Visit note: crop-spraying contractor, fleet renewal

The customer sprays rice, orchards and terraced fields for other farmers. They want a battery-powered, six-rotor spraying drone. They run the machines all season and pay for every repair, so bent legs and broken arms must be replaceable in their own workshop with hand tools. We expect to sell 1,000 a year.

What it has to do:
- Carry 30 L (30 kg) of spray liquid and hover fully loaded for 0.14 h, a little over 8 minutes.
- Have peak thrust of at least twice the full take-off weight, for gusts.
- Spray at least 8 L/min, with the drop size adjustable in flight.
- Follow surveyed rows by satellite positioning and sense obstacles ahead and astern.

What it has to fit:
- Their chargers and their stock of packs: 14 cells in series, 51.8 V, 28 Ah, 10 kg. The pack's body is 112 x 250 x 260 mm. It has a top handle, guide grooves, one thumb latch, and a plug that faces down under an overhang.
- A 3 m square landing pad, with the rotors turning.
- A pickup bed, 2.2 m by 1.1 m, for transport. One person should make it ready for the road in five minutes without tools.
- Two people carry it over dykes, so no more than 30 kg without pack and liquid.
- They fill from cans, standing on the ground: filler no higher than 0.9 m.

It works in spray mist, mud and sun, rides on farm tracks, and is hosed down every evening. The tank must come out for rinsing without tools.

Price: they'll pay about 9,000 euros without the pack, so parts and assembly should stay under 4,500.

Our own shop machines, cuts, forms, welds and assembles. Our regular suppliers cover plastics, castings, composites, rubber, electronics and finishing.

## Design

**Lift and minutes**

I start with the mass. I allow 26.2 kg for the bare machine; with the 10 kg pack and 30 kg of liquid, 66.2 kg takes off. Each of six rotors then holds 66.2 x 9.81 / 6 = 108 N in hover. Twice the weight asks for 216 N; I size the structure for 255 N a rotor, which is 2.36 times the weight.

Rotor diameter decides the endurance. With 914 mm propellers the ideal hover power is about 5.3 kW. At 61% overall efficiency the pack gives 8.7 kW, or 168 A. Using 84% of its 1,450 Wh, that lasts 8.4 minutes. Power goes up as diameter goes down, so 762 mm propellers would take 10.4 kW and last 7 minutes: too short. Propellers of 1,016 mm, at the same relative spacing, would spread to 2.99 m and leave 4 mm a side on the pad. I stay with 914 mm.

A direct-drive outrunner needs no gearbox to maintain. Even without losses, 1,450 W at 3,000 rpm is 4.6 N m, against 4.8 N m rated. The 10 N m peak takes 105 A at 100 rpm/V. Six motors then draw 630 A; the pack gives 700 A. I buy stator, magnets and controller, and make the housing and bell as aluminium die castings, turned at the bearing seats, stator post, magnet seat, shaft bore, skirt and propeller seat. Two 6001 bearings carry the shaft.

**Six arms in a pickup bed**

Open, the machine is far too wide for the bed. Side arms that fold down are out: the rotor stands 752 mm from its hinge, and the hinge is only 550 to 618 mm above the floor. So they fold along the body. To let them cross, I put the front pair at 550 mm and the rear pair at 618 mm, which leaves 28 mm between crossed tubes. Four sprung clips hold them. Alone, these let go at an estimated 45 N, 0.9 g on an arm. Farm tracks are this machine's daily road, and an arm that swings out of the bed can hit someone. So each clip carries a captive webbing strap, looped round its shorter strut and buckled by hand round the tube, which takes some of the five minutes.

The nose and tail arms lie between, at 584 mm, and do fold down. That is why the rotors don't form a regular hexagon: at equal radius these arms would be about 660 mm long and strike the floor. At 523 mm and 70° their lamps clear it by about 10 mm. Neighbouring rotors stand at least 969 mm apart, so the tips clear by 55 mm.

The arms are bought carbon tubes, 40 by 37 mm. At the hinge casting's mouth the moment is 255 N x 668 mm = 170 N m, or 101 MPa. Aluminium of the same section would add about 0.9 kg over six arms.

For the lock I consider an over-centre lever, but its joints wear and then rattle. A threaded sleeve runs over both hinge halves instead, and its 3° cone wedges them together; it can run on as they wear. The price is eleven turns on each arm. Knuckle, root and sleeve are die-cast; their stress at peak thrust is still to be worked out. A bronze bush takes the hinge's wear.

**A frame with a hole in the middle**

A low filler needs a low tank, so the frame's middle must be open. A carbon-plate sandwich would need cut-outs, spacers and separate side walls against the spray. I choose two moulded boxes, nose and tail, joined by two aluminium rails, with the tank hanging between. At 1,000 a year the price aim favours moulds over machined boxes: posts, ribs, battery guides and leg sockets come with the shot. The material is glass-filled nylon, 3.5 mm thick, with mostly thinner ribs, and draft.

With all rotors at peak, each rail sees up to 235 N m at mid-length. The 20 x 40 x 2 mm section has a modulus of 2,220 mm³, so 106 MPa; a 20 mm square tube of the same wall would see about 300 MPa, too much for 6063-T6, which yields from about 170 MPa. At the rail's end the box is prised about the tip. Less the pods' own weight, about 160 N m over 58 mm puts 2.8 kN on the inner bolt, so I put a tapped bar inside the rail and a plate under the nylon.

The sideways part of the side arms' moments should bypass the plastic; the smaller fore-and-aft part goes into the boxes. The arms' roots reach into the box, and two flat bars tie left to right, 40.5 mm apart. The rotor's lever to the innermost bolt is 783 mm: 200 N m, hence about 5 kN in each bar. The lower, stainless one sees 83 MPa at its holes. The upper, aluminium one is pressed: with pinned ends it would buckle at 3.2 kN, with held ends at about 12.6 kN. Three bolts a side must keep its ends flat; how stiffly they do has to be calculated, or the bar made thicker.

The legs are bent aluminium tube, 22 x 1.5 mm, in moulded sockets. A 2 g landing on all four puts 325 N on each leg, 223 mm out from its socket: about 156 MPa if skids and tie rods gave no help. On one leg alone it bends the tube, which is cheap and held by a few bolts. That the nylon socket outlasts the tube isn't shown; its stress must be checked before release.

**Liquid**

Pressure nozzles tie drop size to flow, so I use two spinning discs under the front arms, where speed sets the drops. At 5 L/min and 10,000 rpm a 95 mm disc needs 0.083 kg/s x 50 m/s x 0.0475 m = 0.2 N m, about 206 W from a 250 W sealed motor. Two bought diaphragm pumps give 5 L/min each.

The tank is rotationally moulded HDPE. A blow mould would make it faster, but 1,000 a year won't repay that tool. The tank snaps onto the rails; its outlet has a self-sealing coupling. Hose of 12 mm runs through flow meters to the pumps, and 8 mm hose along the arms to the discs.

**Current and leads**

The pack slides down four ribs in the tail box and plugs onto a socket on the tail's upper bar. Two copper posts lead into a heavy-copper board with six arm plugs, which replaces a hand-made harness joint. Leads for the front run inside the rails; each arm's leads are coiled in its tube to pay out at the fold. Flight controller, power module and receivers sit on a plate in the nose. Two positioning antennas stand on the front shoulders, 374 mm apart, and two radars on the landing gear look ahead and astern.

**Building and mending it**

Rails and boxes go together first, then legs and roots. Each arm is built on the bench with motor, controller and lamp, then hung on one hinge bolt. Electronics, pumps and atomisers follow, then covers on foam tape, tank, hoses and pack, and the propellers last. A broken arm is replaced whole, since its tube is bonded into the knuckle. Every arm also has a lead or two in a rail, which must be drawn out and in again; that is the slow part.

**Against the hand-over note**

- 30 L: estimated at 30.9 L to the brim, with little to spare; to be tested by filling.
- Hover: 8.4 minutes calculated, just the 0.14 h asked, with no margin on an estimated 61%; to be tested. If it falls short, the machine must get lighter.
- Thrust: 2.36 times the weight, for seconds, on a fresh pack; to be tested.
- Spray: 10 L/min by the pumps' rating; delivery and drop size to be tested.
- Row following and obstacle sensing: equipped; to be tested.
- Customer's packs: not shown. The bay leaves 1 mm across their 250 mm, and grooves, latch and plug are assumed; all must be set from measured packs.
- Pad: met, 2.66 by 2.69 m over the turning blades.
- Pickup bed: met, 1.97 by 0.91 m. The width is that of the nose and tail propellers, left square to their arms.
- Five minutes to fold: to be tested; six sleeves of eleven turns and four straps, with two more to come, are the risk.
- 30 kg: 26.2 kg estimated; to be weighed.
- Filler: met, its mouth reaches 0.81 m.
- Tank out without tools: met, by a thumb latch and a pull of about 130 N; the pack comes out first.
- Hand-tool repair: met for legs, if their sockets survive; to be tested for whole arms, whose leads must be threaded through a rail.
- Hosing down: to be tested. Motors are open below and drain; the boxes rely on tape, bungs and drain holes. The 6001 bearings are listed without seals, and must become 2RS.
- Mist, mud and sun: to be tested; plastic grades must be chosen for sunlight and the customer's chemicals.
- Cost: not costed; parts and assembly have to be priced against the 4,500 euros. Moulded boxes, the rotationally moulded tank and stock rails serve it.

Weak spots, and what must change before release: a transport strap that is left undone leaves its arm to the clip, and so to 0.9 g; the clip needs a latch that shuts by itself. Nothing keeps the folded nose and tail arms on their stops over bumps, so they need straps too. The folded nose and tail arms need flat ground, and must be held by hand while their sleeves are undone. One that slips brings its motor down on a hand or shin, so both hinges need a sprung catch that carries the open arm until a thumb frees it. That is missed. The arm's 2.3 kg, 0.44 m out, turn the hinge with about 10 N m; a pin in the hinge's own eye, 7 mm from the bolt's middle, would carry 1.4 kN. The catch must therefore sit further out, where the sleeve runs over it, and its shape, its spring and its room under the sleeve have to be worked out. The arms have no fuses of their own, and the pack's fuse, which must pass 630 A, can't keep a shorted lead that peaks at 105 A from burning. That protection is missed too. The power board must get a fuse for each arm: its place on the board and the current that it can break have to be worked out, and tests must find a rating that holds through the peak and blows before the lead's insulation melts. The model doesn't have these latches, extra straps, catches and arm fuses yet.

design.py (build123d, millimetres) builds the pieces and their assembly, and ends with product, the parts list, where each made piece names the folder of its shop programs. Its other words: bodies: what moves as one, the first standing still; joins: how the copies of a body hold; joints: a tree, each at 0 in the pose drawn; stops: copies that meet at the end of a range; followers: pushed along until they touch; cables: drawn only; order: each copy with the way it comes from, and how far; show: about six seconds of the product at work; limbs: a latch, tab or flap that bends as part of its piece; carries: the load of its use; yearly: how many are made in a year; spec: the ratings, loads, sizes and flows of such a product; drives: what moves each axis; tools: tool points with their payload; balances: it walks, flies, swims or balances. Part 1 of 4:

FILE: design.py
"""Six-rotor crop sprayer: 30 L drop-in tank, 14S battery, cross-folding arms, two disc atomisers.

The nose points to -x, and the aircraft's left side is -y.
"""
import math
from contextlib import contextmanager
from functools import cache

from build123d import *


# ---------------------------------------------------------------- arms
END_Z, ARM_STEP = 584, 34  # nose and tail arms; the front pair lies one step lower, the rear pair one higher
END_HINGE_X, END_REACH, END_FOLD = 350, 523, 70
SIDE_HINGE, SIDE_REACH, SIDE_ANGLE = (217, 187), 752, 69
FRONT_Z, REAR_Z = END_Z - ARM_STEP, END_Z + ARM_STEP
TUBE_D, TUBE_BORE, TUBE_START, TUBE_END = 40, 37, 12.4, 26.4  # from the hinge, and past the rotor's axis

# Hinge: x runs outward from the pin
HINGE_D, HINGE_FLAT, PIN_DROP, PIN_D = 48, 23.5, 29, 6
CHEEK_GAP, CHEEK_R, EAR_R, EAR_T, EAR_FACE, BUSH_D = 35, 9.5, 10, 8, 17.2, 9
TONGUE_END, TONGUE_FLANK, KNUCKLE_START, KNUCKLE_END = 56, 6, 12, 84
ROOT_SWELL = (-13, -8)  # from here out a side root's wall is as thick as at its cone
FLANK_RAMP, FLANK_DEEP, CHEEK_BLEND = 38, 16, (20, 29)  # the flanks deepen toward the cheeks, and thicken between two radii about the pin
DOWEL_X, DOWEL_D, DOWEL_L = 61, 5, 45
END_TAIL, SIDE_TAIL, BUNG_X, BUNG_T = 92, 38, -24, 8
END_BOLTS, SIDE_BOLTS = (-48, -82), (-14, 14)  # along the root, and across it
END_WEB = [(-20.3, 5), (-13, 5), (-9, 1.5), (20.3, 1.5)]  # z and half width of the web at an end root's tail
END_WEB_L, END_DRAFT, END_CORE, END_TAP, END_BOSS_D, END_BOSS_H = 52, 1.3, 8, 9.5, 14, 16
SLEEVE_START, SLEEVE_END, SLEEVE_D, TAKE_UP = 28, 101, (59, 55.6), 6
LOCK_THREAD, LOCK_PITCH, LOCK_TURNS, LOCK_TAPER = 66, 3, 11, 3
# The sleeve can run on over 5 of its take-up, which draws its cone 0.5 tighter across
CONE_START, NUT_START, SLEEVE_LIP = SLEEVE_START - TAKE_UP, LOCK_THREAD + TAKE_UP, KNUCKLE_END + TAKE_UP
CONE_END, RELIEF_D = TONGUE_END - 2, HINGE_D - 0.4  # the knuckle's cone stops short of its closed ring, so that the sleeve bears on the two halves alone
EAR_HEEL = (CONE_START + 0.5, -25)  # x and z of the corner where the knuckle's ears end
RING_GROOVE = (22.1, 94, 3.4)  # O-ring 40 x 2.5: radius, start, width
COLLAR_X, COLLAR_L, COLLAR_SCREWS, COLLAR_SCREW_Z, COLLAR_PAD, COLLAR_SLIT = -204, 40, (-11, 11), 27, -25, 2
HOSE_CLIP_X, HOSE_EYE_Z, DRIVER_SIZE, COLLAR_HOLE_D = -412, -28, (46, 34, 26), 8

BAR_X, BAR_W, BAR_BOLTS = 238, 20, (106, 131, 156)
STRUT_T, STRUT_HALF, TIE_BAR_T, TIE_BAR_HALF = 5, 160.5, 4, 164
ROOT_END, ROOT_FLANGE, WEB_HALF, ROOT_BOSS = 161, (164.5, 169), 18, 11
ROOT_WEB = [(BAR_X, BAR_BOLTS[0], 7), (BAR_X - 4, BAR_BOLTS[-1], 9), (BAR_X - 7.5, SIDE_HINGE[1], 9)]  # x, y and thickness

# Pod: the origin is where the rotor's axis meets the tube's
MOTOR_D, RIM_Z, BELL_Z, BELL_TOP, CLAMP_GAP = 106, 36, 37, 77, 0.6
POST_D, POST_TOP, POST_BORE = 36, 62, 24.5
BEARING_D, BEARING_W, BEARING_Z, SHAFT_D = 28, 8, (29, 54), 12  # two 6001
SEAT_D = BEARING_D - 0.02
STATOR_D, STATOR_H, STATOR_SLOTS, MAGNET_BORE, MAGNET_D, MAGNET_H = 96, 20, 36, 97, 103, 21
SHAFT_HEAD, SHAFT_PRESS = (16, 3.5), 0.03
SADDLE = (-46, 38)
CLAMP_SCREWS = [(x, y) for x in (-33, 22) for y in (-27.5, 27.5)]
CLAMP_EAR, CLAMP_PAD, DROP_X, DROP_FLANGE, DROP_TAP = -8, -32, -20, 4.5, 9
DROP_SCREWS = [(x, y) for x in (-11.5, 11.5) for y in (-11.5, 11.5)]
PHASE_HOLES, SUPPLY_HOLE, WIRE_HOLE_D, WIRE_BORE = (-78, -34), -142, 16, 13
PEG_X, PEG_D = -19, 5  # sets the rotor's axis upright
FAN_VANES, FAN_Z, VENTS, VENT_D, VENT_Z = 12, 61.5, 24, 4, 60.8
HOUSING, HOUSING_TOP, HOUSING_WALL = (-178, -55), 47, 2
STRAP_X, STRAP_W, STRAP_SCREW_Y, STRAP_EAR = (-172, -61), 11, 28, -5
ESC_SIZE, ESC_AT = (84, 32, 17), (-112, 0, 24)
LENS_D, LENS_TIP, BOARD_T, LAMP_BOARD_D = 43, 60, 1.6, 39.6
PROP_D, BLADE_PIVOT, BLADE_BORE, BLADE_HUB, PROP_PITCH, BLADE_FOLD = 914, 36, 12, (30, 10), 300, 117
HUB_T, CAP_PLATE_T, SHIM_T, HUB_CIRCLE = 4, 3, 1, 36
BLADE_BOLT, SPIGOT_HOLE, WAVE_GAP = 6, 9, 0.8
BLADE_Z = BELL_TOP + HUB_T + SHIM_T + BLADE_HUB[1] / 2
HUB_SCREWS = [(HUB_CIRCLE / 2 * math.cos(math.radians(a)), HUB_CIRCLE / 2 * math.sin(math.radians(a))) for a in (45, 135, 225, 315)]
# Blade sections: radius, leading edge, trailing edge, thickness
BLADE_ROWS = [(44, 11, -11, 9), (62, 13, -14, 8.5), (85, 20, -27, 8), (115, 27, -44, 7.5), (145, 29, -52, 7), (180, 28, -48, 6.2), (240, 25, -40, 5.2),
              (310, 21, -32, 4.2), (380, 16, -25, 3.2), (430, 11, -21, 2.4), (449, 5, -18, 1.8), (PROP_D / 2, -4, -15, 1.2)]

# Atomiser: heights from the arm tube's axis
DROP_D, DROP_WALL, DROP_TOP, DROP_END, SOCKET_END, DROP_BOLT_Z, DROP_LEAD_Z = 16, 1, -105, -274, -135, -122, -54
CONE_TOP, SPINNER_TOP, SPINNER_D, SPINNER_END, SPINNER_CIRCLE = -254, -280, 44, -314, 37
FEED_D, FEED_R, DISC_D, DISC_Z, DISC_GROOVES, SPINDLE_D = 78, 30, 95, -331, 36, 6
INLET_Z, DUCT_Z, DUCT_D, SPOUT_R, SPOUT_END, CUP_R, DUCT_PLUG = -310, -320.6, (4.4, 3.8), 11, -327, 17, (5, 5)

# ---------------------------------------------------------------- centre frame
WALL, RIB, COVER_WALL, DRAFT = 3.5, 2.4, 2.5, 0.6
FLOOR, SKIRT = FRONT_Z - HINGE_FLAT, 505
UNDER, PLATFORM = FLOOR - WALL, END_Z - HINGE_FLAT
BOX_X, BOX_Y, WALL_LEAN = 100, 165, 1.2  # the faces toward the tank; half the width at the nose box's rim
NOSE_RIM, NOSE_KINK, NOSE_SLOPE, TAIL_RIM = 590, -200, 0.42, REAR_Z + HINGE_FLAT + WALL
NOSE_PLAN = [(-366, 0), (-331, 114), (NOSE_KINK, BOX_Y), (-BOX_X, BOX_Y)]
NOSE_CHIN, NOSE_CHEEK = (-297, 0, UNDER), (-196, 157, UNDER)
TAIL_Y = BOX_Y + (TAIL_RIM - NOSE_RIM) * math.tan(math.radians(WALL_LEAN))
TAIL_PLAN = [(BOX_X, TAIL_Y), (250, TAIL_Y), (326, 62), (326, 0)]
BAY_X, BAY_Y, BAY_R, HUMP_X = 216, 125.5, 6, 253
TAPE_W, TAPE_T, COVER_GAP = 3, 2, 1.4  # foam tape under both covers, squeezed by 30%
TAIL_SEAT, WING_H, TAIL_WELLS = TAIL_RIM + COVER_GAP, 10, ((164, 172), (308, 62))
HOOD = [(-62, -62), (20, -30.5), (20, 14), (8, 41), (-6, 44), (-62, 66)]  # along the arm, and toward the side it folds to
WINDOW_X, WINDOW_FAR = 174, BAR_X + BAR_W / 2 + 0.3
DRAIN_X, DRAIN_D = 188, (3, 9)  # in the nose's floor and the tail's, where the rear radar's lead leaves by one
WEB_X, BAR_BAY = 166, (222, 256)  # floor ribs; those beside the bars
KEEL_Y = (15, 34, 43)  # deep webs under the floor, which carry the nose arm's moment past the bars
END_BOSS_TIE = (12, 24)  # ribs tie the end roots' bosses to the walls of the nose's pocket, and to the tail's webs
CHIN_RIBS, TYPE_PLATE, TYPE_PLATE_AT = range(30, 103, 9), (62, 36, 1.5), (62, 622)
STRUT_TOP, BOLT_CAP_D = REAR_Z + WEB_HALF + STRUT_T, 11
GUIDE_X, GUIDE_W, GUIDE_PROUD, GUIDE_L, GUIDE_POINT = (126, 192), 5, 4, 80, 30  # two pointed ribs in each side of the bay
KEEPER_X, KEEPER_W, KEEPER_H, LATCH_CATCH = 159, 20, 4, 3  # for the pack's latch
RAIL_Y, RAIL_W, RAIL_H, RAIL_WALL, RAIL_END = 148, 20, 40, 2, 170
# At 255 N a rotor, 160 N m prise each rail about its end: 2.8 kN on the inner bolt, and 12 MPa on the nylon under its plate
RAIL_BOLTS, RAIL_HOLE, NUT_BAR, RAIL_PLATE = (112, 154), 6.6, (56, 15, 6), (12, 22, 4)
RAIL_TOP = FLOOR + RAIL_H
CLIP_X, CLIP_RISE, CLIP_OUT, CLIP_PLATE, CLIP_SCREWS = 120, 56, 61, (34, 50, 4), [(x, z) for x in (-12, 12) for z in (-18, 18)]
JAW_W, JAW_WALL, JAW_CATCH = 16, 4.5, 3.5
PILOT, POST_OD, WELL_D = 3.4, 8.5, 9  # for 4.2 thread-forming screws
COVER_POST, COVER_POST_TOP, COVER_WELL = (-322, 72), 644, (-114, 151)
RIVET_NUT = (6, 4, 9)  # M4, countersunk: body, thread, length
DECK, DECK_Z, DECK_T = (-226, -112, 112), 550, 1.5
DECK_POSTS = [(x, y) for x in (-218, -120) for y in (-104, 104)]
POWER_BOARD, POWER_Z, POWER_T = (221, 314, 48), 615, 2
POWER_POSTS = [(x, side * y) for x, y in ((253, 15), (306, 36)) for side in (-1, 1)]
PLUG_X, PLUG_Y, PLUG_SIZE, AUX_AT = (233, 258, 283), 24.5, (24, 46, 12), (307, 0)
PLUG_PITCH, PLUG_PIN_Y, PLUG_PIN_D, AUX_PITCH = 12, PLUG_Y + 6, 6.2, 7.2
PORT_PITCH, PORT_DEEP, LAMP_PAD = 11, 4, 3
SOCKET_BODY, SOCKET_FLANGE, SOCKET_H, SOCKET_SCREW_Y, SOCKET_PIN_Y = (-13, 11, -50, 50), (-18, 18, -58, 58), 34, 42, 40  # about the strut's middle
BLADES, BLADE_PITCH, BLADE_SIZE, TAB_W, TAB_Z = 4, 6, (12, 2.5, 10), 18, (1, 3.5)
POLE_X, POLE_Y, POLE_D, POLE_PIN, POLE_TAP = 268, 13, 14, (9.8, 3.5), 11  # the posts under the socket's tabs
PACK_X, PACK_Y, PACK_Z, PACK_LEAD = (104, 215.5), 125.2, (440, 700), (6, 30)
PUMP_X, PUMP_Y, PUMP_DROP, PUMP_PORT, PUMP_REACH, PLATE_T = -234, 2, 27, 86, 38, 2
OUTLET_HOSE = 30
PUMP_FEET = [(along, across) for along in (24, 56) for across in (-31, 31)]
WHIP_AT, LEAD_HOLE, LEAD_HOLE_D = (-259, 116), (-182, 56), 20
MAST_H, MAST_FOOT = 52, (38, 3)
MAST_RELIEF_D, MAST_RELIEF_W = 8.4, 2  # under the antenna's thread

# Facets: three corners each, mirrored about y = 0
NOSE_ROOF = [((-366, 0, 664.5), (-187, 0, 724), (-176, 98, 706)), ((-331, 114, 650), (-176, 98, 706), (-BOX_X, 140, 600)),
             ((-BOX_X, 0, 596), (-BOX_X, 50, 596), (-182, 0, 722)), ((-235, 0, 707.5), (-235, 1, 707.5), (-184, 0, 719.5)), ((0, 0, 560), (1, 0, 560), (0, 1, 560))]
TAIL_BARS = [((BOX_X, 0, 662), (BOX_X, 1, 662), (250, 0, 672)), ((BOX_X, 143, 662), (250, 143, 672), (BOX_X, TAIL_Y - 1, TAIL_SEAT)),
             ((250, TAIL_Y - 1, TAIL_SEAT), (325, 62, TAIL_SEAT), (246, 143, 672)), ((325, 0, TAIL_SEAT), (325, 1, TAIL_SEAT), (320, 0, 672)),
             ((BOX_X, 0, TAIL_SEAT), (BOX_X, 1, TAIL_SEAT), (BOX_X + 1, 0, 662)), ((0, 0, 620), (1, 0, 620), (0, 1, 620))]
TAIL_HUMP = [((HUMP_X, 0, 696), (HUMP_X, 50, 694), (312, 0, 692)), ((HUMP_X, 54, 694), (312, 44, 690), (HUMP_X, 112, 668)),
             ((312, 0, 692), (312, 1, 692), (320, 0, 668)), ((312, 44, 690), (318, 58, 668), (262, 112, 668)),
             ((230, 0, 600), (230, 1, 600), (230, 0, 700)), ((0, 0, 625), (1, 0, 625), (0, 1, 625)),
             ((250, TAIL_Y - 2, TAIL_SEAT), (324, 62, TAIL_SEAT), (317, 58, 668)), ((324.5, 0, TAIL_SEAT), (324.5, 1, TAIL_SEAT), (319.5, 0, 668)),
             ((0, 140, TAIL_SEAT), (1, 140, TAIL_SEAT), (0, 130, 668))]

# ---------------------------------------------------------------- tank
TANK_WALL, TANK_R, TANK_FLOOR = 3, 10, 154
TANK_UPPER = [((0, 0, RAIL_TOP), (1, 0, RAIL_TOP), (0, 1, RAIL_TOP)), ((0, 163, RAIL_TOP), (1, 163, RAIL_TOP), (0, 164, 640)),
              ((-77, 164, 630), (-152, 106, 734), (71, 103, 760)), ((97, 0, RAIL_TOP), (95, 150, RAIL_TOP), (95, 0, 760)),
              ((95, 148, RAIL_TOP), (66, 163, RAIL_TOP), (95, 154, 660)), ((-77, 0, RAIL_TOP), (-74, 150, RAIL_TOP), (-180, 0, 724)),
              ((-152, 106, 734), (-77, 164, 630), (-92, 152, 596)), ((-178, 0, 738), (-60, 0, 776), (-152, 106, 738)),
              ((-60, 0, 772), (95, 0, 767), (71, 103, 760)), ((-180, 0, 724), (-174, 0, 746), (-176, 100, 724))]
TANK_LOWER = [((0, 137.2, RAIL_TOP), (1, 137.2, RAIL_TOP), (0, 134, TANK_FLOOR)), ((-98, 0, RAIL_TOP), (-96, 100, RAIL_TOP), (-97, 0, TANK_FLOOR)),
              ((96, 0, RAIL_TOP), (94, 100, RAIL_TOP), (94, 0, TANK_FLOOR)), ((-96, 100, RAIL_TOP), (-58, 137, RAIL_TOP), (-95, 99, TANK_FLOOR)),
              ((94, 108, RAIL_TOP), (64, 137, RAIL_TOP), (92, 106, TANK_FLOOR)), ((0, 0, TANK_FLOOR), (1, 0, TANK_FLOOR), (0, 130, TANK_FLOOR + 4)),
              ((0, 134, TANK_FLOOR + 22), (1, 134, TANK_FLOOR + 22), (0, 98, TANK_FLOOR)),
              ((-97, 0, 190), (-66, 0, TANK_FLOOR), (-95, 100, 190)), ((0, 0, 612), (1, 0, 612), (0, 1, 612))]
TANK_GROOVES, GROOVE_X, GROOVE_W = (480, 536, 622), 88, 14  # keep the back from swelling toward the pack: heights, floor, width
BEAD_CATCH, BEAD_RAMP = 2.5, 35
TANK_PANEL, PANEL_HIGH, PANEL_BORDER = [(-98, 716), (-58, 666), (62, 676), (58, 732), (-20, 730)], 3, 13  # x and z of its corners
HANDLE, HANDLE_TOP, HANDLE_D, HANDLE_R = ((-26, 771), (70, 768)), 818, 28, 20  # x and z of its feet
NECK_AT, NECK_TILT, NECK_D, NECK_H, NECK_BORE = (-110, 0, 759), -18, 108, 36, 92
OUTLET_AT, OUTLET_TILT, OUTLET_D, OUTLET_H, OUTLET_BORE = (-75, 0, 167), -130, 32, 19, 16
# Coarse threads: root diameter, pitch, start, half turns, crest width, height
NECK_THREAD, OUTLET_THREAD, THREAD_PLAY = (NECK_D, 6, 18, 4, 1.2, 2), (OUTLET_D, 4, 8, 3, 0.8, 1.5), 0.3
CAP_D, CAP_H, CAP_RIBS, BASKET_RIM, GASKET_T, GASKET_SQUEEZE = 124, 30, 24, (49, 2), 4, 1.2
TETHER_Z, TETHER_T, TETHER_D, TETHER_EYE = 5, 4, 122, 68
VENT_STEM, VENT_HOLES, VENT_HOLE_R, VENT_HOLE_D = 4, 4, 5.2, 2.5  # 20 mm2 let in 10 L/min at 1 mbar
SUCTION_D, SUCTION_BORE, HOSE_D, HOSE_R, HOSE_LEAN = 12, 8, 8, 30, 8.5  # 12 x 8 from tank to pump, 8 x 5.5 on to the atomiser
TEE_OUT, COUPLING_STUD, COUPLING_H, TEE_PLUG, FITTING, HOSE_GRIP = 55, (16, 1.5, 12), 12, (13, 10), 26, 14
METER_UP, METER_REACH, PROBE_UP = (226, 288), 34, 170  # left and right

# ---------------------------------------------------------------- landing gear
LEG_D, SKID_D, TIE_D, GEAR_WALL, GEAR_HOLE, LEG_R, SKID_R, TIE_R = 22, 18, 16, 1.5, 4.3, 90, 75, 65
LEG_X, LEG_KNEE, LEG_SOCKET, LEG_BOLT_Z, LEG_TOP, LEG_BORE = sum(RAIL_BOLTS) / 2, 415, 465, 477, UNDER - 8, 22.25
SKID_X, SKID_Y, SKID_Z, SKID_END, SKID_ARCH = 317, 274, 19, 455, (258, 142, 102)
SPLAY, SHIN, TIE_UP, TIE_BEND = 11, 192, 126, 62  # along the shin from the skid
TEE_WALL, TEE_L, TEE_REACH, TEE_BOLT = 3, 44, 41, 29
FOOT_D, FOOT_L, STRETCH = 38, 100, 0.97  # rubber grips by a bore 3% under size
RADAR_Y, RADAR_SIZE, RADAR_OUT, RADAR_UP, RADAR_SCREWS = 118, (76, 66, 20), 26, 36, 22

ADD, CUT, KEEP = Mode.ADD, Mode.SUBTRACT, Mode.INTERSECT
SIDES = (-1, 1)
UP, DOWN, OUT = (0, 0, 1), (0, 0, -1), (1, 0, 0)
ON_Z = (Align.CENTER, Align.CENTER, Align.MIN)


# ================================================================ features
def sin(angle):
    return math.sin(math.radians(angle))


def cos(angle):
    return math.cos(math.radians(angle))


def tan(angle):
    return math.tan(math.radians(angle))


def level(z):
    return Plane.XY.offset(z)


def mirrored(half):
    """A whole outline from its half on one side of the first axis."""
    return half + [(a, -b) for a, b in reversed(half) if b]


def oblong(x0, x1, y0, y1):
    return [(x0, y0), (x1, y0), (x1, y1), (x0, y1)]


def outline(points, plane=Plane.XY, corner=0, grow=0):
    """A sketch through points, with rounded corners if asked."""
    area = sum(a[0] * b[1] - b[0] * a[1] for a, b in zip(points, points[1:] + points[:1]))
    with BuildSketch(plane) as sketch:
        Polygon(*(points if area > 0 else points[::-1]), align=None)
        if grow:
            offset(amount=grow, kind=Kind.INTERSECTION)
        if corner:
            fillet(sketch.vertices(), corner)
    return sketch.sketch


def prism(points, z0, z1, taper=0, corner=0, grow=0, mode=ADD):
    """An outline at z0, drawn up or down to z1 and narrowing by the draft angle."""
    start = outline(points, level(z0), corner, grow)
    if not taper:
        extrude(start, z1 - z0, dir=(0, 0, 1), mode=mode)
        return
    lean = abs(z1 - z0) * tan(taper)
    loft([start, outline(points, level(z1), corner and corner - lean, grow - lean)], ruled=True, mode=mode)


def drafted(points, plane, half, taper=1, corner=0, mode=ADD):
    """An outline drawn both ways from a parting plane."""
    lean = half * tan(taper)
    ends = [outline(points, plane.offset(side * half), corner and corner - lean, -lean) for side in SIDES]
    loft([ends[0], outline(points, plane, corner), ends[1]], ruled=True, mode=mode)


def block(x0, x1, y0, y1, z0, z1, mode=ADD):
    prism(oblong(x0, x1, y0, y1), z0, z1, mode=mode)


def spin(profile, axis=Axis.Z, mode=ADD):
    """Revolves a profile of (radius, distance along the axis)."""
    across = Plane(axis.position, z_dir=axis.direction)
    revolve(outline(profile, Plane(axis.position, x_dir=across.x_dir, z_dir=-across.y_dir)), axis, mode=mode)


def rod(start, end, d, d_end=None, mode=ADD):
    """A cylinder or cone between two points."""
    run = Vector(end) - Vector(start)
    spin([(0, 0), (d / 2, 0), ((d_end or d) / 2, run.length), (0, run.length)], Axis(start, run), mode)


def hole(start, end, d, d_end=None):
    rod(start, end, d, d_end, CUT)


def boss(x, y, z0, z1, d, mode=ADD):
    """An upright post or cored hole, d across at its tip z1, with draft toward its root z0."""
    rod((x, y, z0), (x, y, z1), d + 2 * abs(z1 - z0) * tan(DRAFT), d, mode)


def rib(start, end, z0, z1, thick=RIB):
    """An upright rib, thick at its root z0, with draft toward its tip z1."""
    a, b = Vector(start), Vector(end)
    side = (b - a).normalized().cross(Vector(0, 0, thick / 2))
    prism([(p.X, p.Y) for p in (a + side, a - side, b - side, b + side)], z0, z1, DRAFT)


def facet_plane(corners, inside):
    """The plane through three corners, facing away from a point inside."""
    a, b, c = map(Vector, corners)
    normal = (b - a).cross(c - a).normalized()
    return Plane(a, z_dir=normal if normal.dot(a - Vector(inside)) > 0 else -normal)


def faceted(facets, inside, inset=0, radius=0):
    """A block cut down to its facets on both sides, less an inset, with its creases blended to a radius."""
    with BuildPart() as body:
        with Locations(inside):
            Box(1200, 1200, 1200)
        for corners in facets:
            for side in SIDES:
                plane = facet_plane([(x, side * y, z) for x, y, z in corners], inside)
                if side > 0 or abs(plane.z_dir.Y) > 1e-6:
                    split(bisect_by=plane.offset(-(radius or inset)), keep=Keep.BOTTOM)
        if radius:
            offset(amount=radius - inset, kind=Kind.ARC)
    return body.part


def bent(points, radius, d, bore=0):
    """A tube through points, with round bends."""
    with BuildPart() as tube:
        with BuildLine() as path:
            FilletPolyline(*points, radius=radius) if len(points) > 2 else Line(*points)
        with BuildSketch(Plane(points[0], z_dir=Vector(points[1]) - Vector(points[0]))):
            Circle(d / 2)
            if bore:
                Circle(bore / 2, mode=CUT)
        sweep(path=path.line)
    return tube.part


@contextmanager
def pattern(mode=ADD):
    """The features made meanwhile are added to the part, or cut from it, as one."""
    with BuildPart() as features:
        yield
    add(features.part, mode=mode)


def ring(outside, inside, height):
    with BuildPart() as part:
        spin(oblong(inside / 2, outside / 2, 0, height))
    return part.part


# ================================================================ centre frame
def nose_rim(x):
    """The nose box's rim is level behind the side arms and rises toward the tip."""
    return NOSE_RIM + NOSE_SLOPE * max(NOSE_KINK - x, 0)


def over_nose_rim(lift=0):
    with BuildPart() as room:
        rim = [(x, nose_rim(x) + lift) for x in (-440, NOSE_KINK, -40)]
        extrude(outline(rim + [(-40, 900), (-440, 900)], Plane.XZ), 320, both=True)
    return room.part


def leaning(a, b, z):
    """The facet of a wall that runs from a to b at height z, and draws in below."""
    inward = (Vector(b) - Vector(a)).normalized().cross(Vector(0, 0, 100 * tan(WALL_LEAN)))
    return (*a, z), (*b, z), (a[0] + inward.X, a[1] + inward.Y, z - 100)


def on_hood(along, across, fore, side):
    """x and y of a point by a side hinge: along the arm, and across it toward the side it folds to."""
    return (fore * (SIDE_HINGE[0] + along * cos(SIDE_ANGLE) - across * sin(SIDE_ANGLE)),
            side * (SIDE_HINGE[1] + along * sin(SIDE_ANGLE) + across * cos(SIDE_ANGLE)))


def hood_window(fore, side):
    """Plan of the socket for a side root: it opens straight sideways."""
    corners = [(WINDOW_FAR, 120), (WINDOW_FAR + 2.5, 300), (WINDOW_X - 2.5, 300), (WINDOW_X, 140), (222, 134)]
    return [(fore * x, side * y) for x, y in corners]


def hoods(fore, z):
    """The two shoulders that take the side roots."""
    for side in SIDES:
        prism([on_hood(*p, fore, side) for p in HOOD], z + HINGE_FLAT + WALL, z - HINGE_FLAT - WALL, DRAFT)
        wall = BOX_Y + (z + HINGE_FLAT - NOSE_RIM) * tan(WALL_LEAN)
        pocket = [(fore * x, side * y) for x, y in ((WINDOW_X - 3.2, wall - 0.8), (WINDOW_X - 3.2, 190), (147, wall - 0.8))]
        prism(pocket, z - HINGE_FLAT - WALL, z + HINGE_FLAT, 0.7, 2.8, mode=CUT)


def clip_place(fore, side):
    """Middle of a transport clip's plate on the side wall: y points outward, z toward its jaws."""
    z = END_Z - fore * (ARM_STEP - CLIP_RISE) + CLIP_OUT * sin(WALL_LEAN)
    y = BOX_Y + (z - NOSE_RIM) * tan(WALL_LEAN)
    out, up = Vector(0, side * cos(WALL_LEAN), -sin(WALL_LEAN)), Vector(0, side * sin(WALL_LEAN), cos(WALL_LEAN)) * -fore
    return Plane((fore * CLIP_X, side * y, z), x_dir=out.cross(up), z_dir=up).location


def clip_seats(fore):
    """Each of the clips' screws: z points out of the wall."""
    return [clip_place(fore, side) * Pos(x, 0, z) * Rot(-90, 0, 0) for side in SIDES for x, z in CLIP_SCREWS]


def box_windows(fore, z):
    """The openings in a box's walls: for the left root, the right root, both rails, and the end root."""
    windows = []
    for side in SIDES:
        with BuildPart() as hood:
            prism(hood_window(fore, side), z - 30, z + 30)
            for up in SIDES:  # a slight wedge, which the root's flats match
                normal = (-fore * cos(SIDE_ANGLE) * tan(DRAFT), -side * sin(SIDE_ANGLE) * tan(DRAFT), up)
                split(bisect_by=Plane((*on_hood(0, 0, fore, side), z + up * (HINGE_FLAT + 0.1)), z_dir=normal), keep=Keep.BOTTOM)
        windows.append(hood.part)
    with BuildPart() as rails:
        for side in SIDES:
            block(fore * (BOX_X - 10), fore * (BOX_X + 8), side * RAIL_Y - RAIL_W / 2 - 0.2, side * RAIL_Y + RAIL_W / 2 + 0.2, FLOOR, RAIL_TOP + 0.2)
        block(fore * (BOX_X - 10), 0, -BOX_Y, BOX_Y, FLOOR, RAIL_TOP + 0.2)
    with BuildPart() as end:
        rod((fore * 300, 0, END_Z), (fore * 440, 0, END_Z), HINGE_D + 0.2)
        split(bisect_by=level(PLATFORM), keep=Keep.TOP)
    return windows + [rails.part, end.part]


def box_fixings(fore):
    """Leg sockets, the end root's bosses, and the bolt holes that both boxes have."""
    root_bolts, tie = [fore * (END_HINGE_X + along) for along in END_BOLTS], END_BOSS_TIE[fore > 0]
    with pattern():
        for side in SIDES:
            x, y = fore * LEG_X, side * RAIL_Y
            boss(x, y, UNDER + 1, LEG_SOCKET, LEG_D + 6)
            prism(oblong(x - 10, x + 10, y + side * 8, y + side * 14), UNDER + 1, SKIRT + 1, DRAFT)  # tied to the skirt
        for x in root_bolts:
            boss(x, 0, PLATFORM - 1, PLATFORM - END_BOSS_H, END_BOSS_D)
            rib((x, -tie), (x, tie), PLATFORM - 1, PLATFORM - END_BOSS_H, WALL)
    with pattern(CUT):
        for side in SIDES:
            boss(fore * LEG_X, side * RAIL_Y, LEG_SOCKET, UNDER, LEG_D - 2)
            for x, d in ((RAIL_BOLTS[0], RAIL_HOLE), (RAIL_BOLTS[1], RAIL_HOLE), (DRAIN_X, DRAIN_D[fore > 0])):
                rod((fore * x, side * RAIL_Y, UNDER), (fore * x, side * RAIL_Y, FLOOR), d)
        for x in root_bolts:
            boss(x, 0, PLATFORM - END_BOSS_H, PLATFORM, 5.5)


def type_plate_place():
    """Middle of the plate's back, on the nose's right cheek: x lies level, z points out."""
    wall = facet_plane([(x, y, nose_rim(x)) for x, y in NOSE_PLAN[:2]] + [NOSE_CHIN], (-200, 0, 570))
    return Plane(wall.intersect(Axis((0, *TYPE_PLATE_AT), OUT)), x_dir=Vector(UP).cross(wall.z_dir), z_dir=wall.z_dir).location


TYPE_PLATE_SCREWS = [(x * (TYPE_PLATE[0] / 2 - 4), y * (TYPE_PLATE[1] / 2 - 4)) for x in SIDES for y in SIDES]


def box_drillings(fore, z):
    """Holes that are drilled through in a jig: start, end and diameter."""
    top = z + HINGE_FLAT + WALL
    holes = [((seat * Pos(0, 0, 0.5)).position, (seat * Pos(0, 0, -WALL - 1)).position, 5) for seat in clip_seats(fore)]
    for side in SIDES:
        holes.append(((fore * LEG_X, side * (RAIL_Y + 16), LEG_BOLT_Z), (fore * LEG_X, side * (RAIL_Y - 16), LEG_BOLT_Z), 4.5))
        for across, d in ((SIDE_BOLTS[0], 5.5), (SIDE_BOLTS[1], 5.5), (PIN_DROP, 6.6)):
            at = on_hood(0, across, fore, side)
            holes.append(((*at, top), (*at, z - HINGE_FLAT - WALL), d))
        if fore < 0:  # for the antenna's lead, and for the head of the outermost bar bolt
            for at, d in ((on_hood(0, 0, fore, side), 5), ((-BAR_X, side * BAR_BOLTS[-1]), BOLT_CAP_D)):
                holes.append(((*at, top), (*at, z + HINGE_FLAT - 0.5), d))
    if fore < 0:
        holes += [[(type_plate_place() * Pos(x, y, deep)).position for deep in (0, -WALL)] + [2.3] for x, y in TYPE_PLATE_SCREWS]
    return holes


def leg_bores(fore):
    """The cored sockets are drilled straight; each leg stands on the rim of the drill's cone."""
    return [((fore * LEG_X, side * RAIL_Y, LEG_SOCKET), (fore * LEG_X, side * RAIL_Y, LEG_TOP), LEG_BORE) for side in SIDES]


def drill_box(fore, z):
    with pattern(CUT):
        for start, end, d in leg_bores(fore):
            deep = end[2] - start[2]
            spin([(0, 0), (d / 2, 0), (d / 2, deep), (0, deep + 0.3 * d)], Axis(start, UP))
        for start, end, d in box_drillings(fore, z):
            rod(start, end, d)


def pump_screws():
    return [(PUMP_X + across, side * (PUMP_Y + along)) for side in SIDES for along, across in PUMP_FEET]


@cache
def nose_tub(inset=0):
    """The nose box's upper body; its floor is pushed up into a platform under the nose arm."""
    tip, corner, kink = [(x, y, nose_rim(x)) for x, y in NOSE_PLAN[:3]]
    facets = [(tip, corner, NOSE_CHIN), (corner, kink, NOSE_CHEEK), leaning(NOSE_PLAN[2], NOSE_PLAN[3], NOSE_RIM),
              leaning(NOSE_PLAN[3], (-BOX_X, 0), NOSE_RIM), ((0, 0, UNDER), (1, 0, UNDER), (0, 1, UNDER)), ((0, 0, 700), (1, 0, 700), (0, 1, 700))]
    with BuildPart() as tub:
        add(faceted(facets, (-200, 0, 570), inset))
        if inset:
            add(nose_pocket(inset), mode=CUT)
    return tub.part


def nose_pocket(grow=0):
    with BuildPart() as pocket:
        prism(oblong(-311, -258, -11, 11), PLATFORM - WALL + grow, SKIRT - 2, -2, grow=grow)
    return pocket.part


def plan_at(body, z):
    """The corners of a faceted body's outline at a height."""
    cut = section(body, level(z), mode=Mode.PRIVATE).face()
    return [(e.start_point().X, e.start_point().Y) for e in cut.outer_wire().order_edges()]


@cache
def nose_box_moulding():
    chin = plan_at(nose_tub(), UNDER + 0.001)
    with BuildPart() as ribs:
        behind, ahead = (-x for x in BAR_BAY)
        for x, half, z in ((ahead, 170, 556), (behind, 128, FLOOR + 20), (-WEB_X, 128, FLOOR + 20), (-138, 128, FLOOR + 20)):
            rib((x, -half), (x, half), FLOOR - 1, z, RIB + 0.3)
        for y in (-128, -78, -22, 22, 78, 128):
            rib((behind, y), (-BOX_X, y), FLOOR - 1, FLOOR + 20)
        for y in (-78, -22, 22, 78):
            rib((-330, y), (ahead, y), FLOOR - 1, 556, RIB + 0.6)
        for side in SIDES:
            boss(COVER_POST[0], side * COVER_POST[1], 605, COVER_POST_TOP, POST_OD)
        add(nose_tub(WALL / 2), mode=KEEP)
    with BuildPart() as webs:
        for x, z, thick in ((-224, SKIRT + 4, RIB + 0.3), (-WEB_X, SKIRT + 0.5, WALL)):
            rib((x, -170), (x, 170), UNDER + 1, z, thick)
        for side in SIDES:
            rib((-320, side * 100), (-BOX_X, side * 100), UNDER + 1, SKIRT + 4)
            for y in KEEL_Y:
                rib((-320, side * y), (-BOX_X, side * y), UNDER + 1, SKIRT + 0.5, WALL)
        prism(chin, SKIRT, UNDER + 1, grow=-WALL / 2, mode=KEEP)
    with BuildPart() as box:
        add(nose_tub())
        add(over_nose_rim(-COVER_GAP), mode=CUT)
        prism(chin, UNDER + 0.001, SKIRT, WALL_LEAN)
        tip, corner = sorted((Vector(p) for p in chin if p[1] > -1), key=lambda p: p.X)[:2]
        with pattern():
            for y in CHIN_RIBS:
                x = tip.X + (corner.X - tip.X) * y / corner.Y
                rib((x - 3.5, y), (x + 2, y), UNDER + 8, SKIRT + 1)
            mirror(about=Plane.XZ)
        hoods(-1, FRONT_Z)
        prism(chin, UNDER, SKIRT, -DRAFT, grow=-WALL, mode=CUT)
        add(nose_pocket(), mode=CUT)
        add(nose_tub(WALL), mode=CUT)
        add(box_windows(-1, FRONT_Z), mode=CUT)
        add([ribs.part, webs.part])
        box_fixings(-1)
        with pattern():
            for x, y in DECK_POSTS:
                boss(x, y, FLOOR - 1, DECK_Z, POST_OD)
            for x, y in pump_screws():
                boss(x, y, UNDER + 1, SKIRT, POST_OD)
        with pattern(CUT):
            for side in SIDES:
                boss(COVER_POST[0], side * COVER_POST[1], COVER_POST_TOP, 614, PILOT - 0.4)
                rod((LEAD_HOLE[0], side * LEAD_HOLE[1], UNDER), (LEAD_HOLE[0], side * LEAD_HOLE[1], FLOOR), LEAD_HOLE_D)
            for x, y in DECK_POSTS:
                boss(x, y, DECK_Z, FLOOR - 1, PILOT - 0.3)
            for x, y in pump_screws():
                boss(x, y, SKIRT, UNDER + 1, PILOT - 0.3)
    return box.part


@cache
def make_nose_box():
    with BuildPart() as box:
        add(nose_box_moulding())
        drill_box(-1, FRONT_Z)
    return box.part


@cache
def make_type_plate():
    with BuildPart() as plate:
        with BuildSketch():
            RectangleRounded(*TYPE_PLATE[:2], 2)
        extrude(amount=TYPE_PLATE[2])
        with Locations(*TYPE_PLATE_SCREWS):
            Hole(1.6)
    return plate.part


@cache
def tail_hull(inset=0):
    walls = [leaning(a, b, TAIL_RIM) for a, b in zip([(BOX_X, 0)] + TAIL_PLAN, TAIL_PLAN)]
    edges = [((0, 0, SKIRT), (1, 0, SKIRT), (0, 1, SKIRT)), ((160, 0, SKIRT), (160, 1, SKIRT), (326, 0, 544)), ((0, 0, 700), (1, 0, 700), (0, 1, 700))]
    return faceted(walls + edges, (200, 0, 600), inset)


def bay(grow=0):
    """The battery's bay, open toward the tank."""
    with BuildPart() as room:
        prism(oblong(BOX_X - 20, BAY_X, -BAY_Y, BAY_Y), TAIL_RIM + 1, SKIRT - 1, -DRAFT, corner=BAY_R + grow, grow=grow)
    return room.part


def tail_step(grow=0):
    """Behind the bay the floor steps up to the tail arm."""
    with BuildPart() as step:
        prism(oblong(BAY_X + WALL + 2, 400, -200, 200), PLATFORM - WALL + grow, SKIRT - 1, -WALL_LEAN, grow=grow)
    return step.part


@cache
def tail_room(inset=WALL):
    with BuildPart() as room:
        add(tail_hull(inset))
        split(bisect_by=level(UNDER + inset), keep=Keep.TOP)
        split(bisect_by=level(TAIL_RIM + 1), keep=Keep.BOTTOM)
        add([bay(inset), tail_step(inset)], mode=CUT)
    return room.part


@cache
def tail_box_moulding():
    with BuildPart() as underside:
        add(tail_step())
        block(BOX_X, 400, -200, 200, SKIRT - 1, UNDER)
        prism(plan_at(tail_hull(), PLATFORM - WALL), PLATFORM - WALL, SKIRT - 1, -DRAFT, grow=-WALL, mode=KEEP)
    with BuildPart() as ribs:
        for side in SIDES:
            rib((BAY_X + 2, side * 118), (300, side * 118), PLATFORM - 1, PLATFORM + 8)
            rib((210, side * BAY_Y), (210, side * 170), FLOOR - 1, PLATFORM, RIB + 0.3)
            for y in (52, 100):
                rib((BAY_X, side * y), (330, side * y), PLATFORM - 1, PLATFORM + 8)
        add(tail_room(WALL / 2), mode=KEEP)
    with BuildPart() as webs:
        top = PLATFORM - WALL + 1
        for side in SIDES:
            for y, z in ((24, SKIRT + 12), (76, 545)):
                rib((BAY_X + WALL, side * y), (330, side * y), top, z, RIB + 0.3)
            rib((236, side * 128), (236, side * 170), top, SKIRT + 12, RIB + 0.3)
            rib((WEB_X, side * (BAY_Y + WALL)), (WEB_X, side * 170), UNDER + 1, SKIRT, RIB + 0.3)
        for x in (258, 285):
            rib((x, -170), (x, 170), top, 536, RIB + 0.3)
        add(tail_hull(WALL / 2), mode=KEEP)
    with BuildPart() as box:
        add(tail_hull())
        split(bisect_by=level(TAIL_RIM), keep=Keep.BOTTOM)
        hoods(1, REAR_Z)
        shelf = REAR_Z - HINGE_FLAT - WALL + 1
        for side in SIDES:
            for across, wall in ((-25, -17), (0, -27)):  # gussets under each shoulder
                loft([outline([on_hood(s, t, 1, side) for s, t in oblong(wall, end, across - half, across + half)], level(z))
                      for z, end, half in ((shelf, 18, 1.6), (PLATFORM - 8, wall + 1.5, 1.1))], ruled=True)
        add([underside.part, bay(), tail_room()], mode=CUT)
        add(box_windows(1, REAR_Z), mode=CUT)
        add([ribs.part, webs.part])
        face, root = BAY_Y - GUIDE_PROUD, BAY_Y + WALL - 1
        (wing_x, wing_y), (post_x, post_y) = TAIL_WELLS
        with pattern():
            for x in GUIDE_X:  # the pack slides down these ribs, and hangs on their points
                prism(oblong(x - GUIDE_W / 2, x + GUIDE_W / 2, face, root), TAIL_RIM, TAIL_RIM - GUIDE_L, DRAFT)
                rows = ((0, GUIDE_W / 2, 0), (3, GUIDE_W / 2 - 3 * tan(GUIDE_POINT), 1))  # height, half width, drawn in
                loft([outline(oblong(x - half, x + half, face + lean, BAY_Y - lean / 4), level(TAIL_RIM + z)) for z, half, lean in rows], ruled=True)
            for end in (TAIL_SEAT, TAIL_SEAT - 16):  # posts for the cover's screws
                boss(wing_x, wing_y, TAIL_RIM, end, POST_OD - 0.3)
            boss(post_x, post_y, PLATFORM - 1, TAIL_SEAT, POST_OD)
            mirror(about=Plane.XZ)
            prism(oblong(KEEPER_X - KEEPER_W / 2, KEEPER_X + KEEPER_W / 2, -face, -root), TAIL_RIM, TAIL_RIM - KEEPER_H, DRAFT)
            for x, y in POWER_POSTS:
                boss(x, y, PLATFORM - 1, POWER_Z, 7.5)
        with pattern(CUT):
            for x, y in TAIL_WELLS:
                rod((x, y, TAIL_SEAT), (x, y, TAIL_SEAT - 14.5), PILOT, PILOT - 0.3)
            boss(post_x, post_y, PLATFORM - WALL, TAIL_SEAT - 17, 4.4)
            mirror(about=Plane.XZ)
            for x, y in POWER_POSTS:
                rod((x, y, POWER_Z), (x, y, POWER_Z - 11), 2.4, 2.2)
                boss(x, y, PLATFORM - WALL, POWER_Z - 13, 3.8)
        box_fixings(1)
    return box.part


@cache
def make_tail_box():
    with BuildPart() as box:
        add(tail_box_moulding())
        drill_box(1, REAR_Z)
    return box.part


BAR_HOLES = [side * y for side in SIDES for y in BAR_BOLTS]
STRUT_HOLES = [(y, 5.1) for y in BAR_HOLES] + [(side * SOCKET_SCREW_Y, 4.5) for side in SIDES]


def flat_bar(wide, long, thick, holes):
    """Along y on z = 0, with holes on its middle line as (y, diameter)."""
    with BuildPart() as bar:
        Box(wide, long, thick, align=ON_Z)
        for y, d in holes:
            with Locations((0, y)):
                Hole(d / 2)
    return bar.part


@cache
def make_strut():
    """The upper bar, which the arms' lift presses; the one in the tail carries the battery socket."""
    return flat_bar(BAR_W, 2 * STRUT_HALF, STRUT_T, STRUT_HOLES)


@cache
def make_tie_bar():
    """The lower bar, which the arms' lift pulls; tapped M5."""
    return flat_bar(BAR_W, 2 * TIE_BAR_HALF, TIE_BAR_T, [(y, 5) for y in BAR_HOLES])


NUT_BAR_HOLES = [x - LEG_X for x in RAIL_BOLTS]


@cache
def make_nut_bar():
    """Lies in a rail's end, tapped M6, and spreads the bolts' pull to the rail's sides."""
    long, wide, thick = NUT_BAR
    return flat_bar(wide, long, thick, [(y, 6) for y in NUT_BAR_HOLES])


@cache
def make_rail_plate():
    """Under the box's floor at each rail bolt."""
    return flat_bar(*RAIL_PLATE, [(0, RAIL_HOLE)])


def rail_holes():
    """Start, end and diameter: for the bolts in its bottom wall, and for a rivet nut in its top wall."""
    top, y = RAIL_H / 2, COVER_WELL[1] - RAIL_Y
    bolts = [((fore * x, 0, -top), (fore * x, 0, RAIL_WALL - top), RAIL_HOLE) for fore in SIDES for x in RAIL_BOLTS]
    return bolts + [((fore * COVER_WELL[0], y, top), (fore * COVER_WELL[0], y, top - RAIL_WALL), RIVET_NUT[0]) for fore in SIDES]


def rail_bush():
    """Lines a rail's end for the leads; z points out of the rail."""
    high, wide = RAIL_H / 2 - RAIL_WALL, RAIL_W / 2 - RAIL_WALL
    with BuildPart() as bush:
        prism(oblong(-high, high, -wide, wide), -5, 0, grow=0.1)
        prism(oblong(-high, high, -wide, wide), 0, 1.5, grow=1.5)
        prism(oblong(-high, high, -wide, wide), -5, 1.5, grow=-0.9, mode=CUT)
    return bush.part


@cache
def make_rail():
    with BuildPart() as rail:
        with BuildSketch(Plane.YZ):
            Rectangle(RAIL_W, RAIL_H)
            Rectangle(RAIL_W - 2 * RAIL_WALL, RAIL_H - 2 * RAIL_WALL, mode=CUT)
        extrude(amount=RAIL_END, both=True)
        for start, end, d in rail_holes():
            hole(start, end, d)
    return rail.part


def cover_wells():
    """The nose cover's screws: x, y and the height of the face that each draws it down on."""
    return [(x, side * y, z) for (x, y), z in ((COVER_POST, COVER_POST_TOP), (COVER_WELL, RAIL_TOP)) for side in SIDES]


@cache
def nose_roof(inset=0):
    with BuildPart() as roof:
        add(faceted(NOSE_ROOF, (-200, 0, 620), inset, 12))
        prism(mirrored(NOSE_PLAN), NOSE_RIM - 10, 740, 0.7, grow=-inset - 0.1, mode=KEEP)
    return roof.part


@cache
def make_nose_cover():
    with BuildPart() as skin:
        prism(mirrored(NOSE_PLAN), NOSE_RIM, 680, 0.7, corner=3)
        add(over_nose_rim(COVER_WALL + 0.5), mode=CUT)
        add(nose_roof())
        add(over_nose_rim(), mode=KEEP)
    with BuildPart() as cover:
        add(skin.part)
        add(nose_roof(COVER_WALL), mode=CUT)
        for x, y, z in cover_wells():
            with BuildPart(mode=Mode.PRIVATE) as well:
                rod((x, y, z), (x, y, NOSE_RIM + 1 if z < NOSE_RIM else z + 34), WELL_D + 4, WELL_D + 4.8)
                if z > NOSE_RIM:
                    add(nose_roof(1), mode=KEEP)
            add(well.part)
            boss(x, y, z + 45, z + COVER_WALL, WELL_D, CUT)
            hole((x, y, z), (x, y, z + COVER_WALL), 4.6)
    return cover.part


@cache
def tail_roof(inset=0):
    """Two bars beside the bay, and a hump over the power board."""
    with BuildPart() as roof:
        add(faceted(TAIL_BARS, (200, 0, 650), inset, 5))
        add(faceted(TAIL_HUMP, (270, 0, 670), inset, 5))
        prism(oblong(BOX_X - 30, HUMP_X, -BAY_Y - 0.4, BAY_Y + 0.4), TAIL_RIM - 30, 710, -2, corner=8 + inset, grow=inset - 1, mode=CUT)
    return roof.part


def wing(side, inset=0):
    """A hollow lid over a rear shoulder and its bolts' heads."""
    corners = [on_hood(*p, 1, side) for p in HOOD[1:5]]
    corners += [(145, side * TAIL_Y), (145, side * 140), (corners[0][0], side * 140)]
    with BuildPart() as lid:
        prism(corners, TAIL_SEAT, TAIL_SEAT + WING_H - inset, 20, corner=8 - inset, grow=2 - 1.06 * inset)
    return lid.part


def by_socket(sizes):
    """An oblong about the tail strut's middle, in the aircraft's plan."""
    return [(BAR_X + x, y) for x, y in oblong(*sizes)]


@cache
def make_tail_cover():
    shelf = TAIL_SEAT + COVER_WALL
    with BuildPart() as deck:
        block(BAY_X - 10, HUMP_X + 1, -BAY_Y - 2, BAY_Y + 2, TAIL_SEAT, shelf)
        prism(oblong(BOX_X, BAY_X, -BAY_Y, BAY_Y), TAIL_SEAT, shelf, corner=BAY_R, grow=0.3, mode=CUT)
        prism(by_socket(SOCKET_BODY), TAIL_SEAT, shelf, corner=5, grow=0.5, mode=CUT)
    with BuildPart() as cover:
        add(tail_roof())
        split(bisect_by=level(TAIL_SEAT), keep=Keep.TOP)
        add([deck.part] + [wing(side) for side in SIDES])
        add([tail_roof(COVER_WALL)] + [wing(side, COVER_WALL) for side in SIDES], mode=CUT)
        for side in SIDES:
            with BuildPart(mode=Mode.PRIVATE) as lip:  # it presses the tape under the wing
                rib((140, side * (TAIL_Y - 1.6)), (256, side * (TAIL_Y - 1.6)), TAIL_SEAT + WING_H, TAIL_SEAT, COVER_WALL + 0.3)
                add(wing(side, 1), mode=KEEP)
            add(lip.part)
            for (x, y), skin in zip(TAIL_WELLS, (wing(side, 1), tail_roof(1))):
                with BuildPart(mode=Mode.PRIVATE) as well:
                    rod((x, side * y, TAIL_SEAT), (x, side * y, TAIL_SEAT + 40), WELL_D + 4, WELL_D + 4.9)
                    add(skin, mode=KEEP)
                add(well.part)
                boss(x, side * y, TAIL_SEAT + 50, shelf, WELL_D, CUT)
                hole((x, side * y, TAIL_SEAT), (x, side * y, shelf), 4.6)
    return cover.part


def nose_tape():
    with BuildPart() as tape:
        prism(mirrored(NOSE_PLAN), NOSE_RIM - 5, 680, grow=-0.6)
        prism(mirrored(NOSE_PLAN), NOSE_RIM - 5, 680, grow=-0.6 - TAPE_W, mode=CUT)
        add(over_nose_rim(-COVER_GAP), mode=KEEP)
        add(over_nose_rim(TAPE_T - COVER_GAP), mode=CUT)
    return tape.part

def tail_tape():
    """Round the tail box's rim and the bay's."""
    rims = []
    for inset in ((WALL - TAPE_W) / 2, (WALL + TAPE_W) / 2):
        with BuildPart() as room:
            prism(mirrored(TAIL_PLAN[:-1]), TAIL_RIM, TAIL_RIM + TAPE_T, grow=-inset)
            prism(oblong(BOX_X - 20, BAY_X, -BAY_Y, BAY_Y), TAIL_RIM, TAIL_RIM + TAPE_T, corner=BAY_R + inset, grow=inset, mode=CUT)
        rims.append(room.part)
    with BuildPart() as tape:
        add(rims[0])
        add(rims[1], mode=CUT)
    return tape.part


def socket_tape():
    with BuildPart() as tape:
        prism(by_socket(SOCKET_FLANGE), TAIL_RIM, TAIL_RIM + TAPE_T, corner=5, grow=-0.3)
        prism(by_socket(SOCKET_FLANGE), TAIL_RIM, TAIL_RIM + TAPE_T, corner=2, grow=-0.3 - TAPE_W, mode=CUT)
    return tape.part


def bolt_cap():
    """Over a bar bolt's head, in the shoulder's top; z = 0 is under the head."""
    top = HINGE_FLAT + WALL - WEB_HALF - STRUT_T
    with BuildPart() as cap:
        spin([(4.3, 0.6), (BOLT_CAP_D / 2 + 0.35, 0.6), (BOLT_CAP_D / 2 + 0.35, top), (7, top), (6, 6.3), (0, 6.6), (0, 5.1), (4.3, 5.1)])
    return cap.part


@cache
def make_transport_clip():
    """C-shaped jaws on two struts; the far jaw springs over the folded arm's tube, and lets go at about 45 N, or 0.9 g on the arm."""
    wide, high, thick = CLIP_PLATE
    r, half, lean = TUBE_D / 2, JAW_W / 2, JAW_W / 2 * tan(1)
    axis = Axis((0, CLIP_OUT, CLIP_RISE), (1, 0, 0))

    def at_jaws(points):
        return [(CLIP_OUT + y, CLIP_RISE + z) for y, z in points]

    with BuildPart() as plate:
        drafted(oblong(-2, thick + 0.09, -high / 2, high / 2), Plane.YZ, wide / 2, DRAFT)
        x, z = wide / 2, high / 2 + 1
        extrude(outline(mirrored([(-x, 0), (-x, z - 4), (4 - x, z), (x - 4, z), (x, z - 4), (x, 0)]), Plane.XZ), -10, mode=KEEP)
    with BuildPart() as clip:
        spin([(0, -half), (r + JAW_WALL - lean, -half), (r + JAW_WALL, 0), (r + JAW_WALL - lean, half), (0, half)], axis)
        for root, tip in (((2, high / 2 - 6), (CLIP_OUT - 20, CLIP_RISE + 2)), ((2, 8 - high / 2), (CLIP_OUT - 11, CLIP_RISE - 17))):
            drafted([(y, z + up) for (y, z), up in ((root, -2.2), (tip, -2.2), (tip, 2.2), (root, 2.2))], Plane.YZ, half)
        for horn in ([(9, 16), (24, 16), (24, 25.8), (13, 20)], [(2, -18), (24, -18), (24, -27.2), (2, -23)]):  # lead-ins
            drafted(at_jaws(horn), Plane.YZ, half)
        spin([(0, -half), (r + lean, -half), (r, 0), (r + lean, half), (0, half)], axis, CUT)
        drafted(at_jaws([(0, -r - 0.05), (9, -r - 0.05), (30, -25.5), (30, 25.5), (13, r - JAW_CATCH), (0, r - JAW_CATCH)]), Plane.YZ, half + 1, -1, mode=CUT)
        add(plate.part)
        for x, z in CLIP_SCREWS:
            hole((x, 0, z), (x, thick + 1, z), 4.5)
    return clip.part


STRAP_ROLL = (15, 6)  # the webbing's width, and how thick it lies when rolled up
STRAP_SEAT = Pos(0, 20, 37) * Rot(-45, 0, 0)  # on a clip's shorter strut: z runs along the strut


def transport_strap():
    """Looped round a clip's strut, and drawn rolled up there as in flight; on the road it's buckled round the folded tube."""
    wide, roll = STRAP_ROLL
    x, y = JAW_W / 2, 2.2 * cos(45)
    with BuildPart() as strap:
        prism(oblong(-x - roll, x + roll, -y - roll, y + roll), -wide / 2, wide / 2, corner=5)
        block(-9, 9, y + 1, y + roll + 5, -7, 7)  # the buckle
        # The turn that closes the loop at the strut's other edge is left off
        block(-x - roll - 1, x, -y, y, -wide, wide, CUT)
    return strap.part


def deck_outline():
    return outline(oblong(DECK[0], DECK[1], -DECK[2], DECK[2]), corner=6)


@cache
def make_deck():
    """Carries the flight electronics."""
    with BuildPart() as deck:
        extrude(deck_outline(), DECK_T)
        with Locations(*DECK_POSTS):
            Hole(2.25)
        with Locations(*[(LEAD_HOLE[0], side * LEAD_HOLE[1]) for side in SIDES]):
            Hole(LEAD_HOLE_D / 2)
    return deck.part


@cache
def make_pump_plate():
    """Closes the nose box from below, and carries the pumps and the radio whips."""
    with BuildPart() as plate:
        extrude(outline(mirrored([(-296, 0), (-266, 125), (-226, 143), (-168, 143)]), corner=6), PLATE_T)
        with Locations(*pump_screws()):
            Hole(2.25)
        with Locations(*[(WHIP_AT[0], side * WHIP_AT[1]) for side in SIDES]):
            Hole(3.25)
        with Locations(*[(LEAD_HOLE[0], side * LEAD_HOLE[1]) for side in SIDES]):
            Hole(LEAD_HOLE_D / 2)
    return plate.part


MAST_PROFILE = [(4.3, MAST_H + 8), (5, MAST_H + 7.3), (5, MAST_H), (6.5, MAST_H), (7, MAST_H - 0.5), (7, MAST_FOOT[1]), (MAST_FOOT[0] / 2 - 0.5, MAST_FOOT[1]),
                (MAST_FOOT[0] / 2, MAST_FOOT[1] - 0.5)]


@cache
def make_antenna_mast():
    with BuildPart() as mast:
        spin([(3, 0), (3, MAST_PROFILE[0][1]), *MAST_PROFILE, (MAST_FOOT[0] / 2, 0)])
        spin(oblong(MAST_RELIEF_D / 2, MAST_FOOT[0] / 2, MAST_H, MAST_H + MAST_RELIEF_W), mode=CUT)
        with Locations(*[(0, y) for y in SIDE_BOLTS]):
            Hole(2.75)
    return mast.part


# ================================================================ landing gear
def shin(up, side=1):
    """A point on the lower run of the rear leg, so far up from the skid."""
    return Vector(SKID_X, side * (SKID_Y - up * sin(SPLAY)), SKID_Z + up * cos(SPLAY))


def leg_path(side):
    return [Vector(LEG_X, side * RAIL_Y, LEG_TOP), Vector(LEG_X, side * RAIL_Y, LEG_KNEE), shin(SHIN, side), shin(SKID_D / 2, side)]


def leg_holes(side):
    """Middle and direction of each cross hole."""
    return [(Vector(LEG_X, side * RAIL_Y, LEG_BOLT_Z), Vector(0, 1, 0)), (shin(TIE_UP, side), Vector(1, 0, 0)),
            (shin(TEE_BOLT, side), Vector(0, side * cos(SPLAY), sin(SPLAY)))]


def drilled_tube(points, radius, d, holes):
    with BuildPart() as tube:
        add(bent(points, radius, d, d - 2 * GEAR_WALL))
        for middle, way in holes:
            hole(middle - way * d, middle + way * d, GEAR_HOLE)
    return tube.part


@cache
def make_leg_a():
    """Rear right and front left."""
    return drilled_tube(leg_path(1), LEG_R, LEG_D, leg_holes(1))


@cache
def make_leg_b():
    """Rear left and front right."""
    with BuildPart() as leg:
        add(make_leg_a())
        mirror(about=Plane.XZ, mode=Mode.REPLACE)
    return leg.part


def skid_path():
    low, high, top = SKID_ARCH
    half = [(SKID_END, 0), (low, 0), (high, top - SKID_Z)]
    return [Vector(-x, 0, z) for x, z in half] + [Vector(x, 0, z) for x, z in half[::-1]]


def skid_holes():
    return [(Vector(fore * SKID_X, 0, 0), Vector(0, cos(SPLAY), sin(SPLAY))) for fore in SIDES]


@cache
def make_skid():
    return drilled_tube(skid_path(), SKID_R, SKID_D, skid_holes())


def on_tie(inward, side):
    """A point on the tie rod's end, which stands square to the leg."""
    return shin(TIE_UP, side) - Vector(SKID_X, side * inward * cos(SPLAY), inward * sin(SPLAY))


def tie_path():
    return [on_tie(LEG_D / 2, -1), on_tie(TIE_BEND, -1), on_tie(TIE_BEND, 1), on_tie(LEG_D / 2, 1)]


def tie_holes():
    radar = [(Vector(0, RADAR_Y + side * RADAR_SCREWS, on_tie(TIE_BEND, 1).Z), Vector(0, 0, 1)) for side in SIDES]
    return [(on_tie(TEE_BOLT, side), Vector(1, 0, 0)) for side in SIDES] + radar


@cache
def make_tie_rod():
    return drilled_tube(tie_path(), TIE_R, TIE_D, tie_holes())


def tee_bores(through, branch):
    """The two rooms of a tee: the run along x, and the branch along z."""
    with BuildPart() as run:
        spin([(0, -TEE_L / 2), (through / 2 + 0.6, -TEE_L / 2), (through / 2 + 0.1, 0.5 - TEE_L / 2), (through / 2 + 0.1, TEE_L / 2 - 0.5),
              (through / 2 + 0.6, TEE_L / 2), (0, TEE_L / 2)], Axis.X)
    with BuildPart() as socket:
        r, seat = branch / 2 + 0.1, through / 2
        floor = [(r, 0)] if r < seat else [(seat - 1.5, 0), (r - 1.5, seat), (r, seat)]
        spin([(0, 0), *floor, (r, TEE_REACH - 0.5), (r + 0.5, TEE_REACH), (0, TEE_REACH)])
    return run.part, socket.part
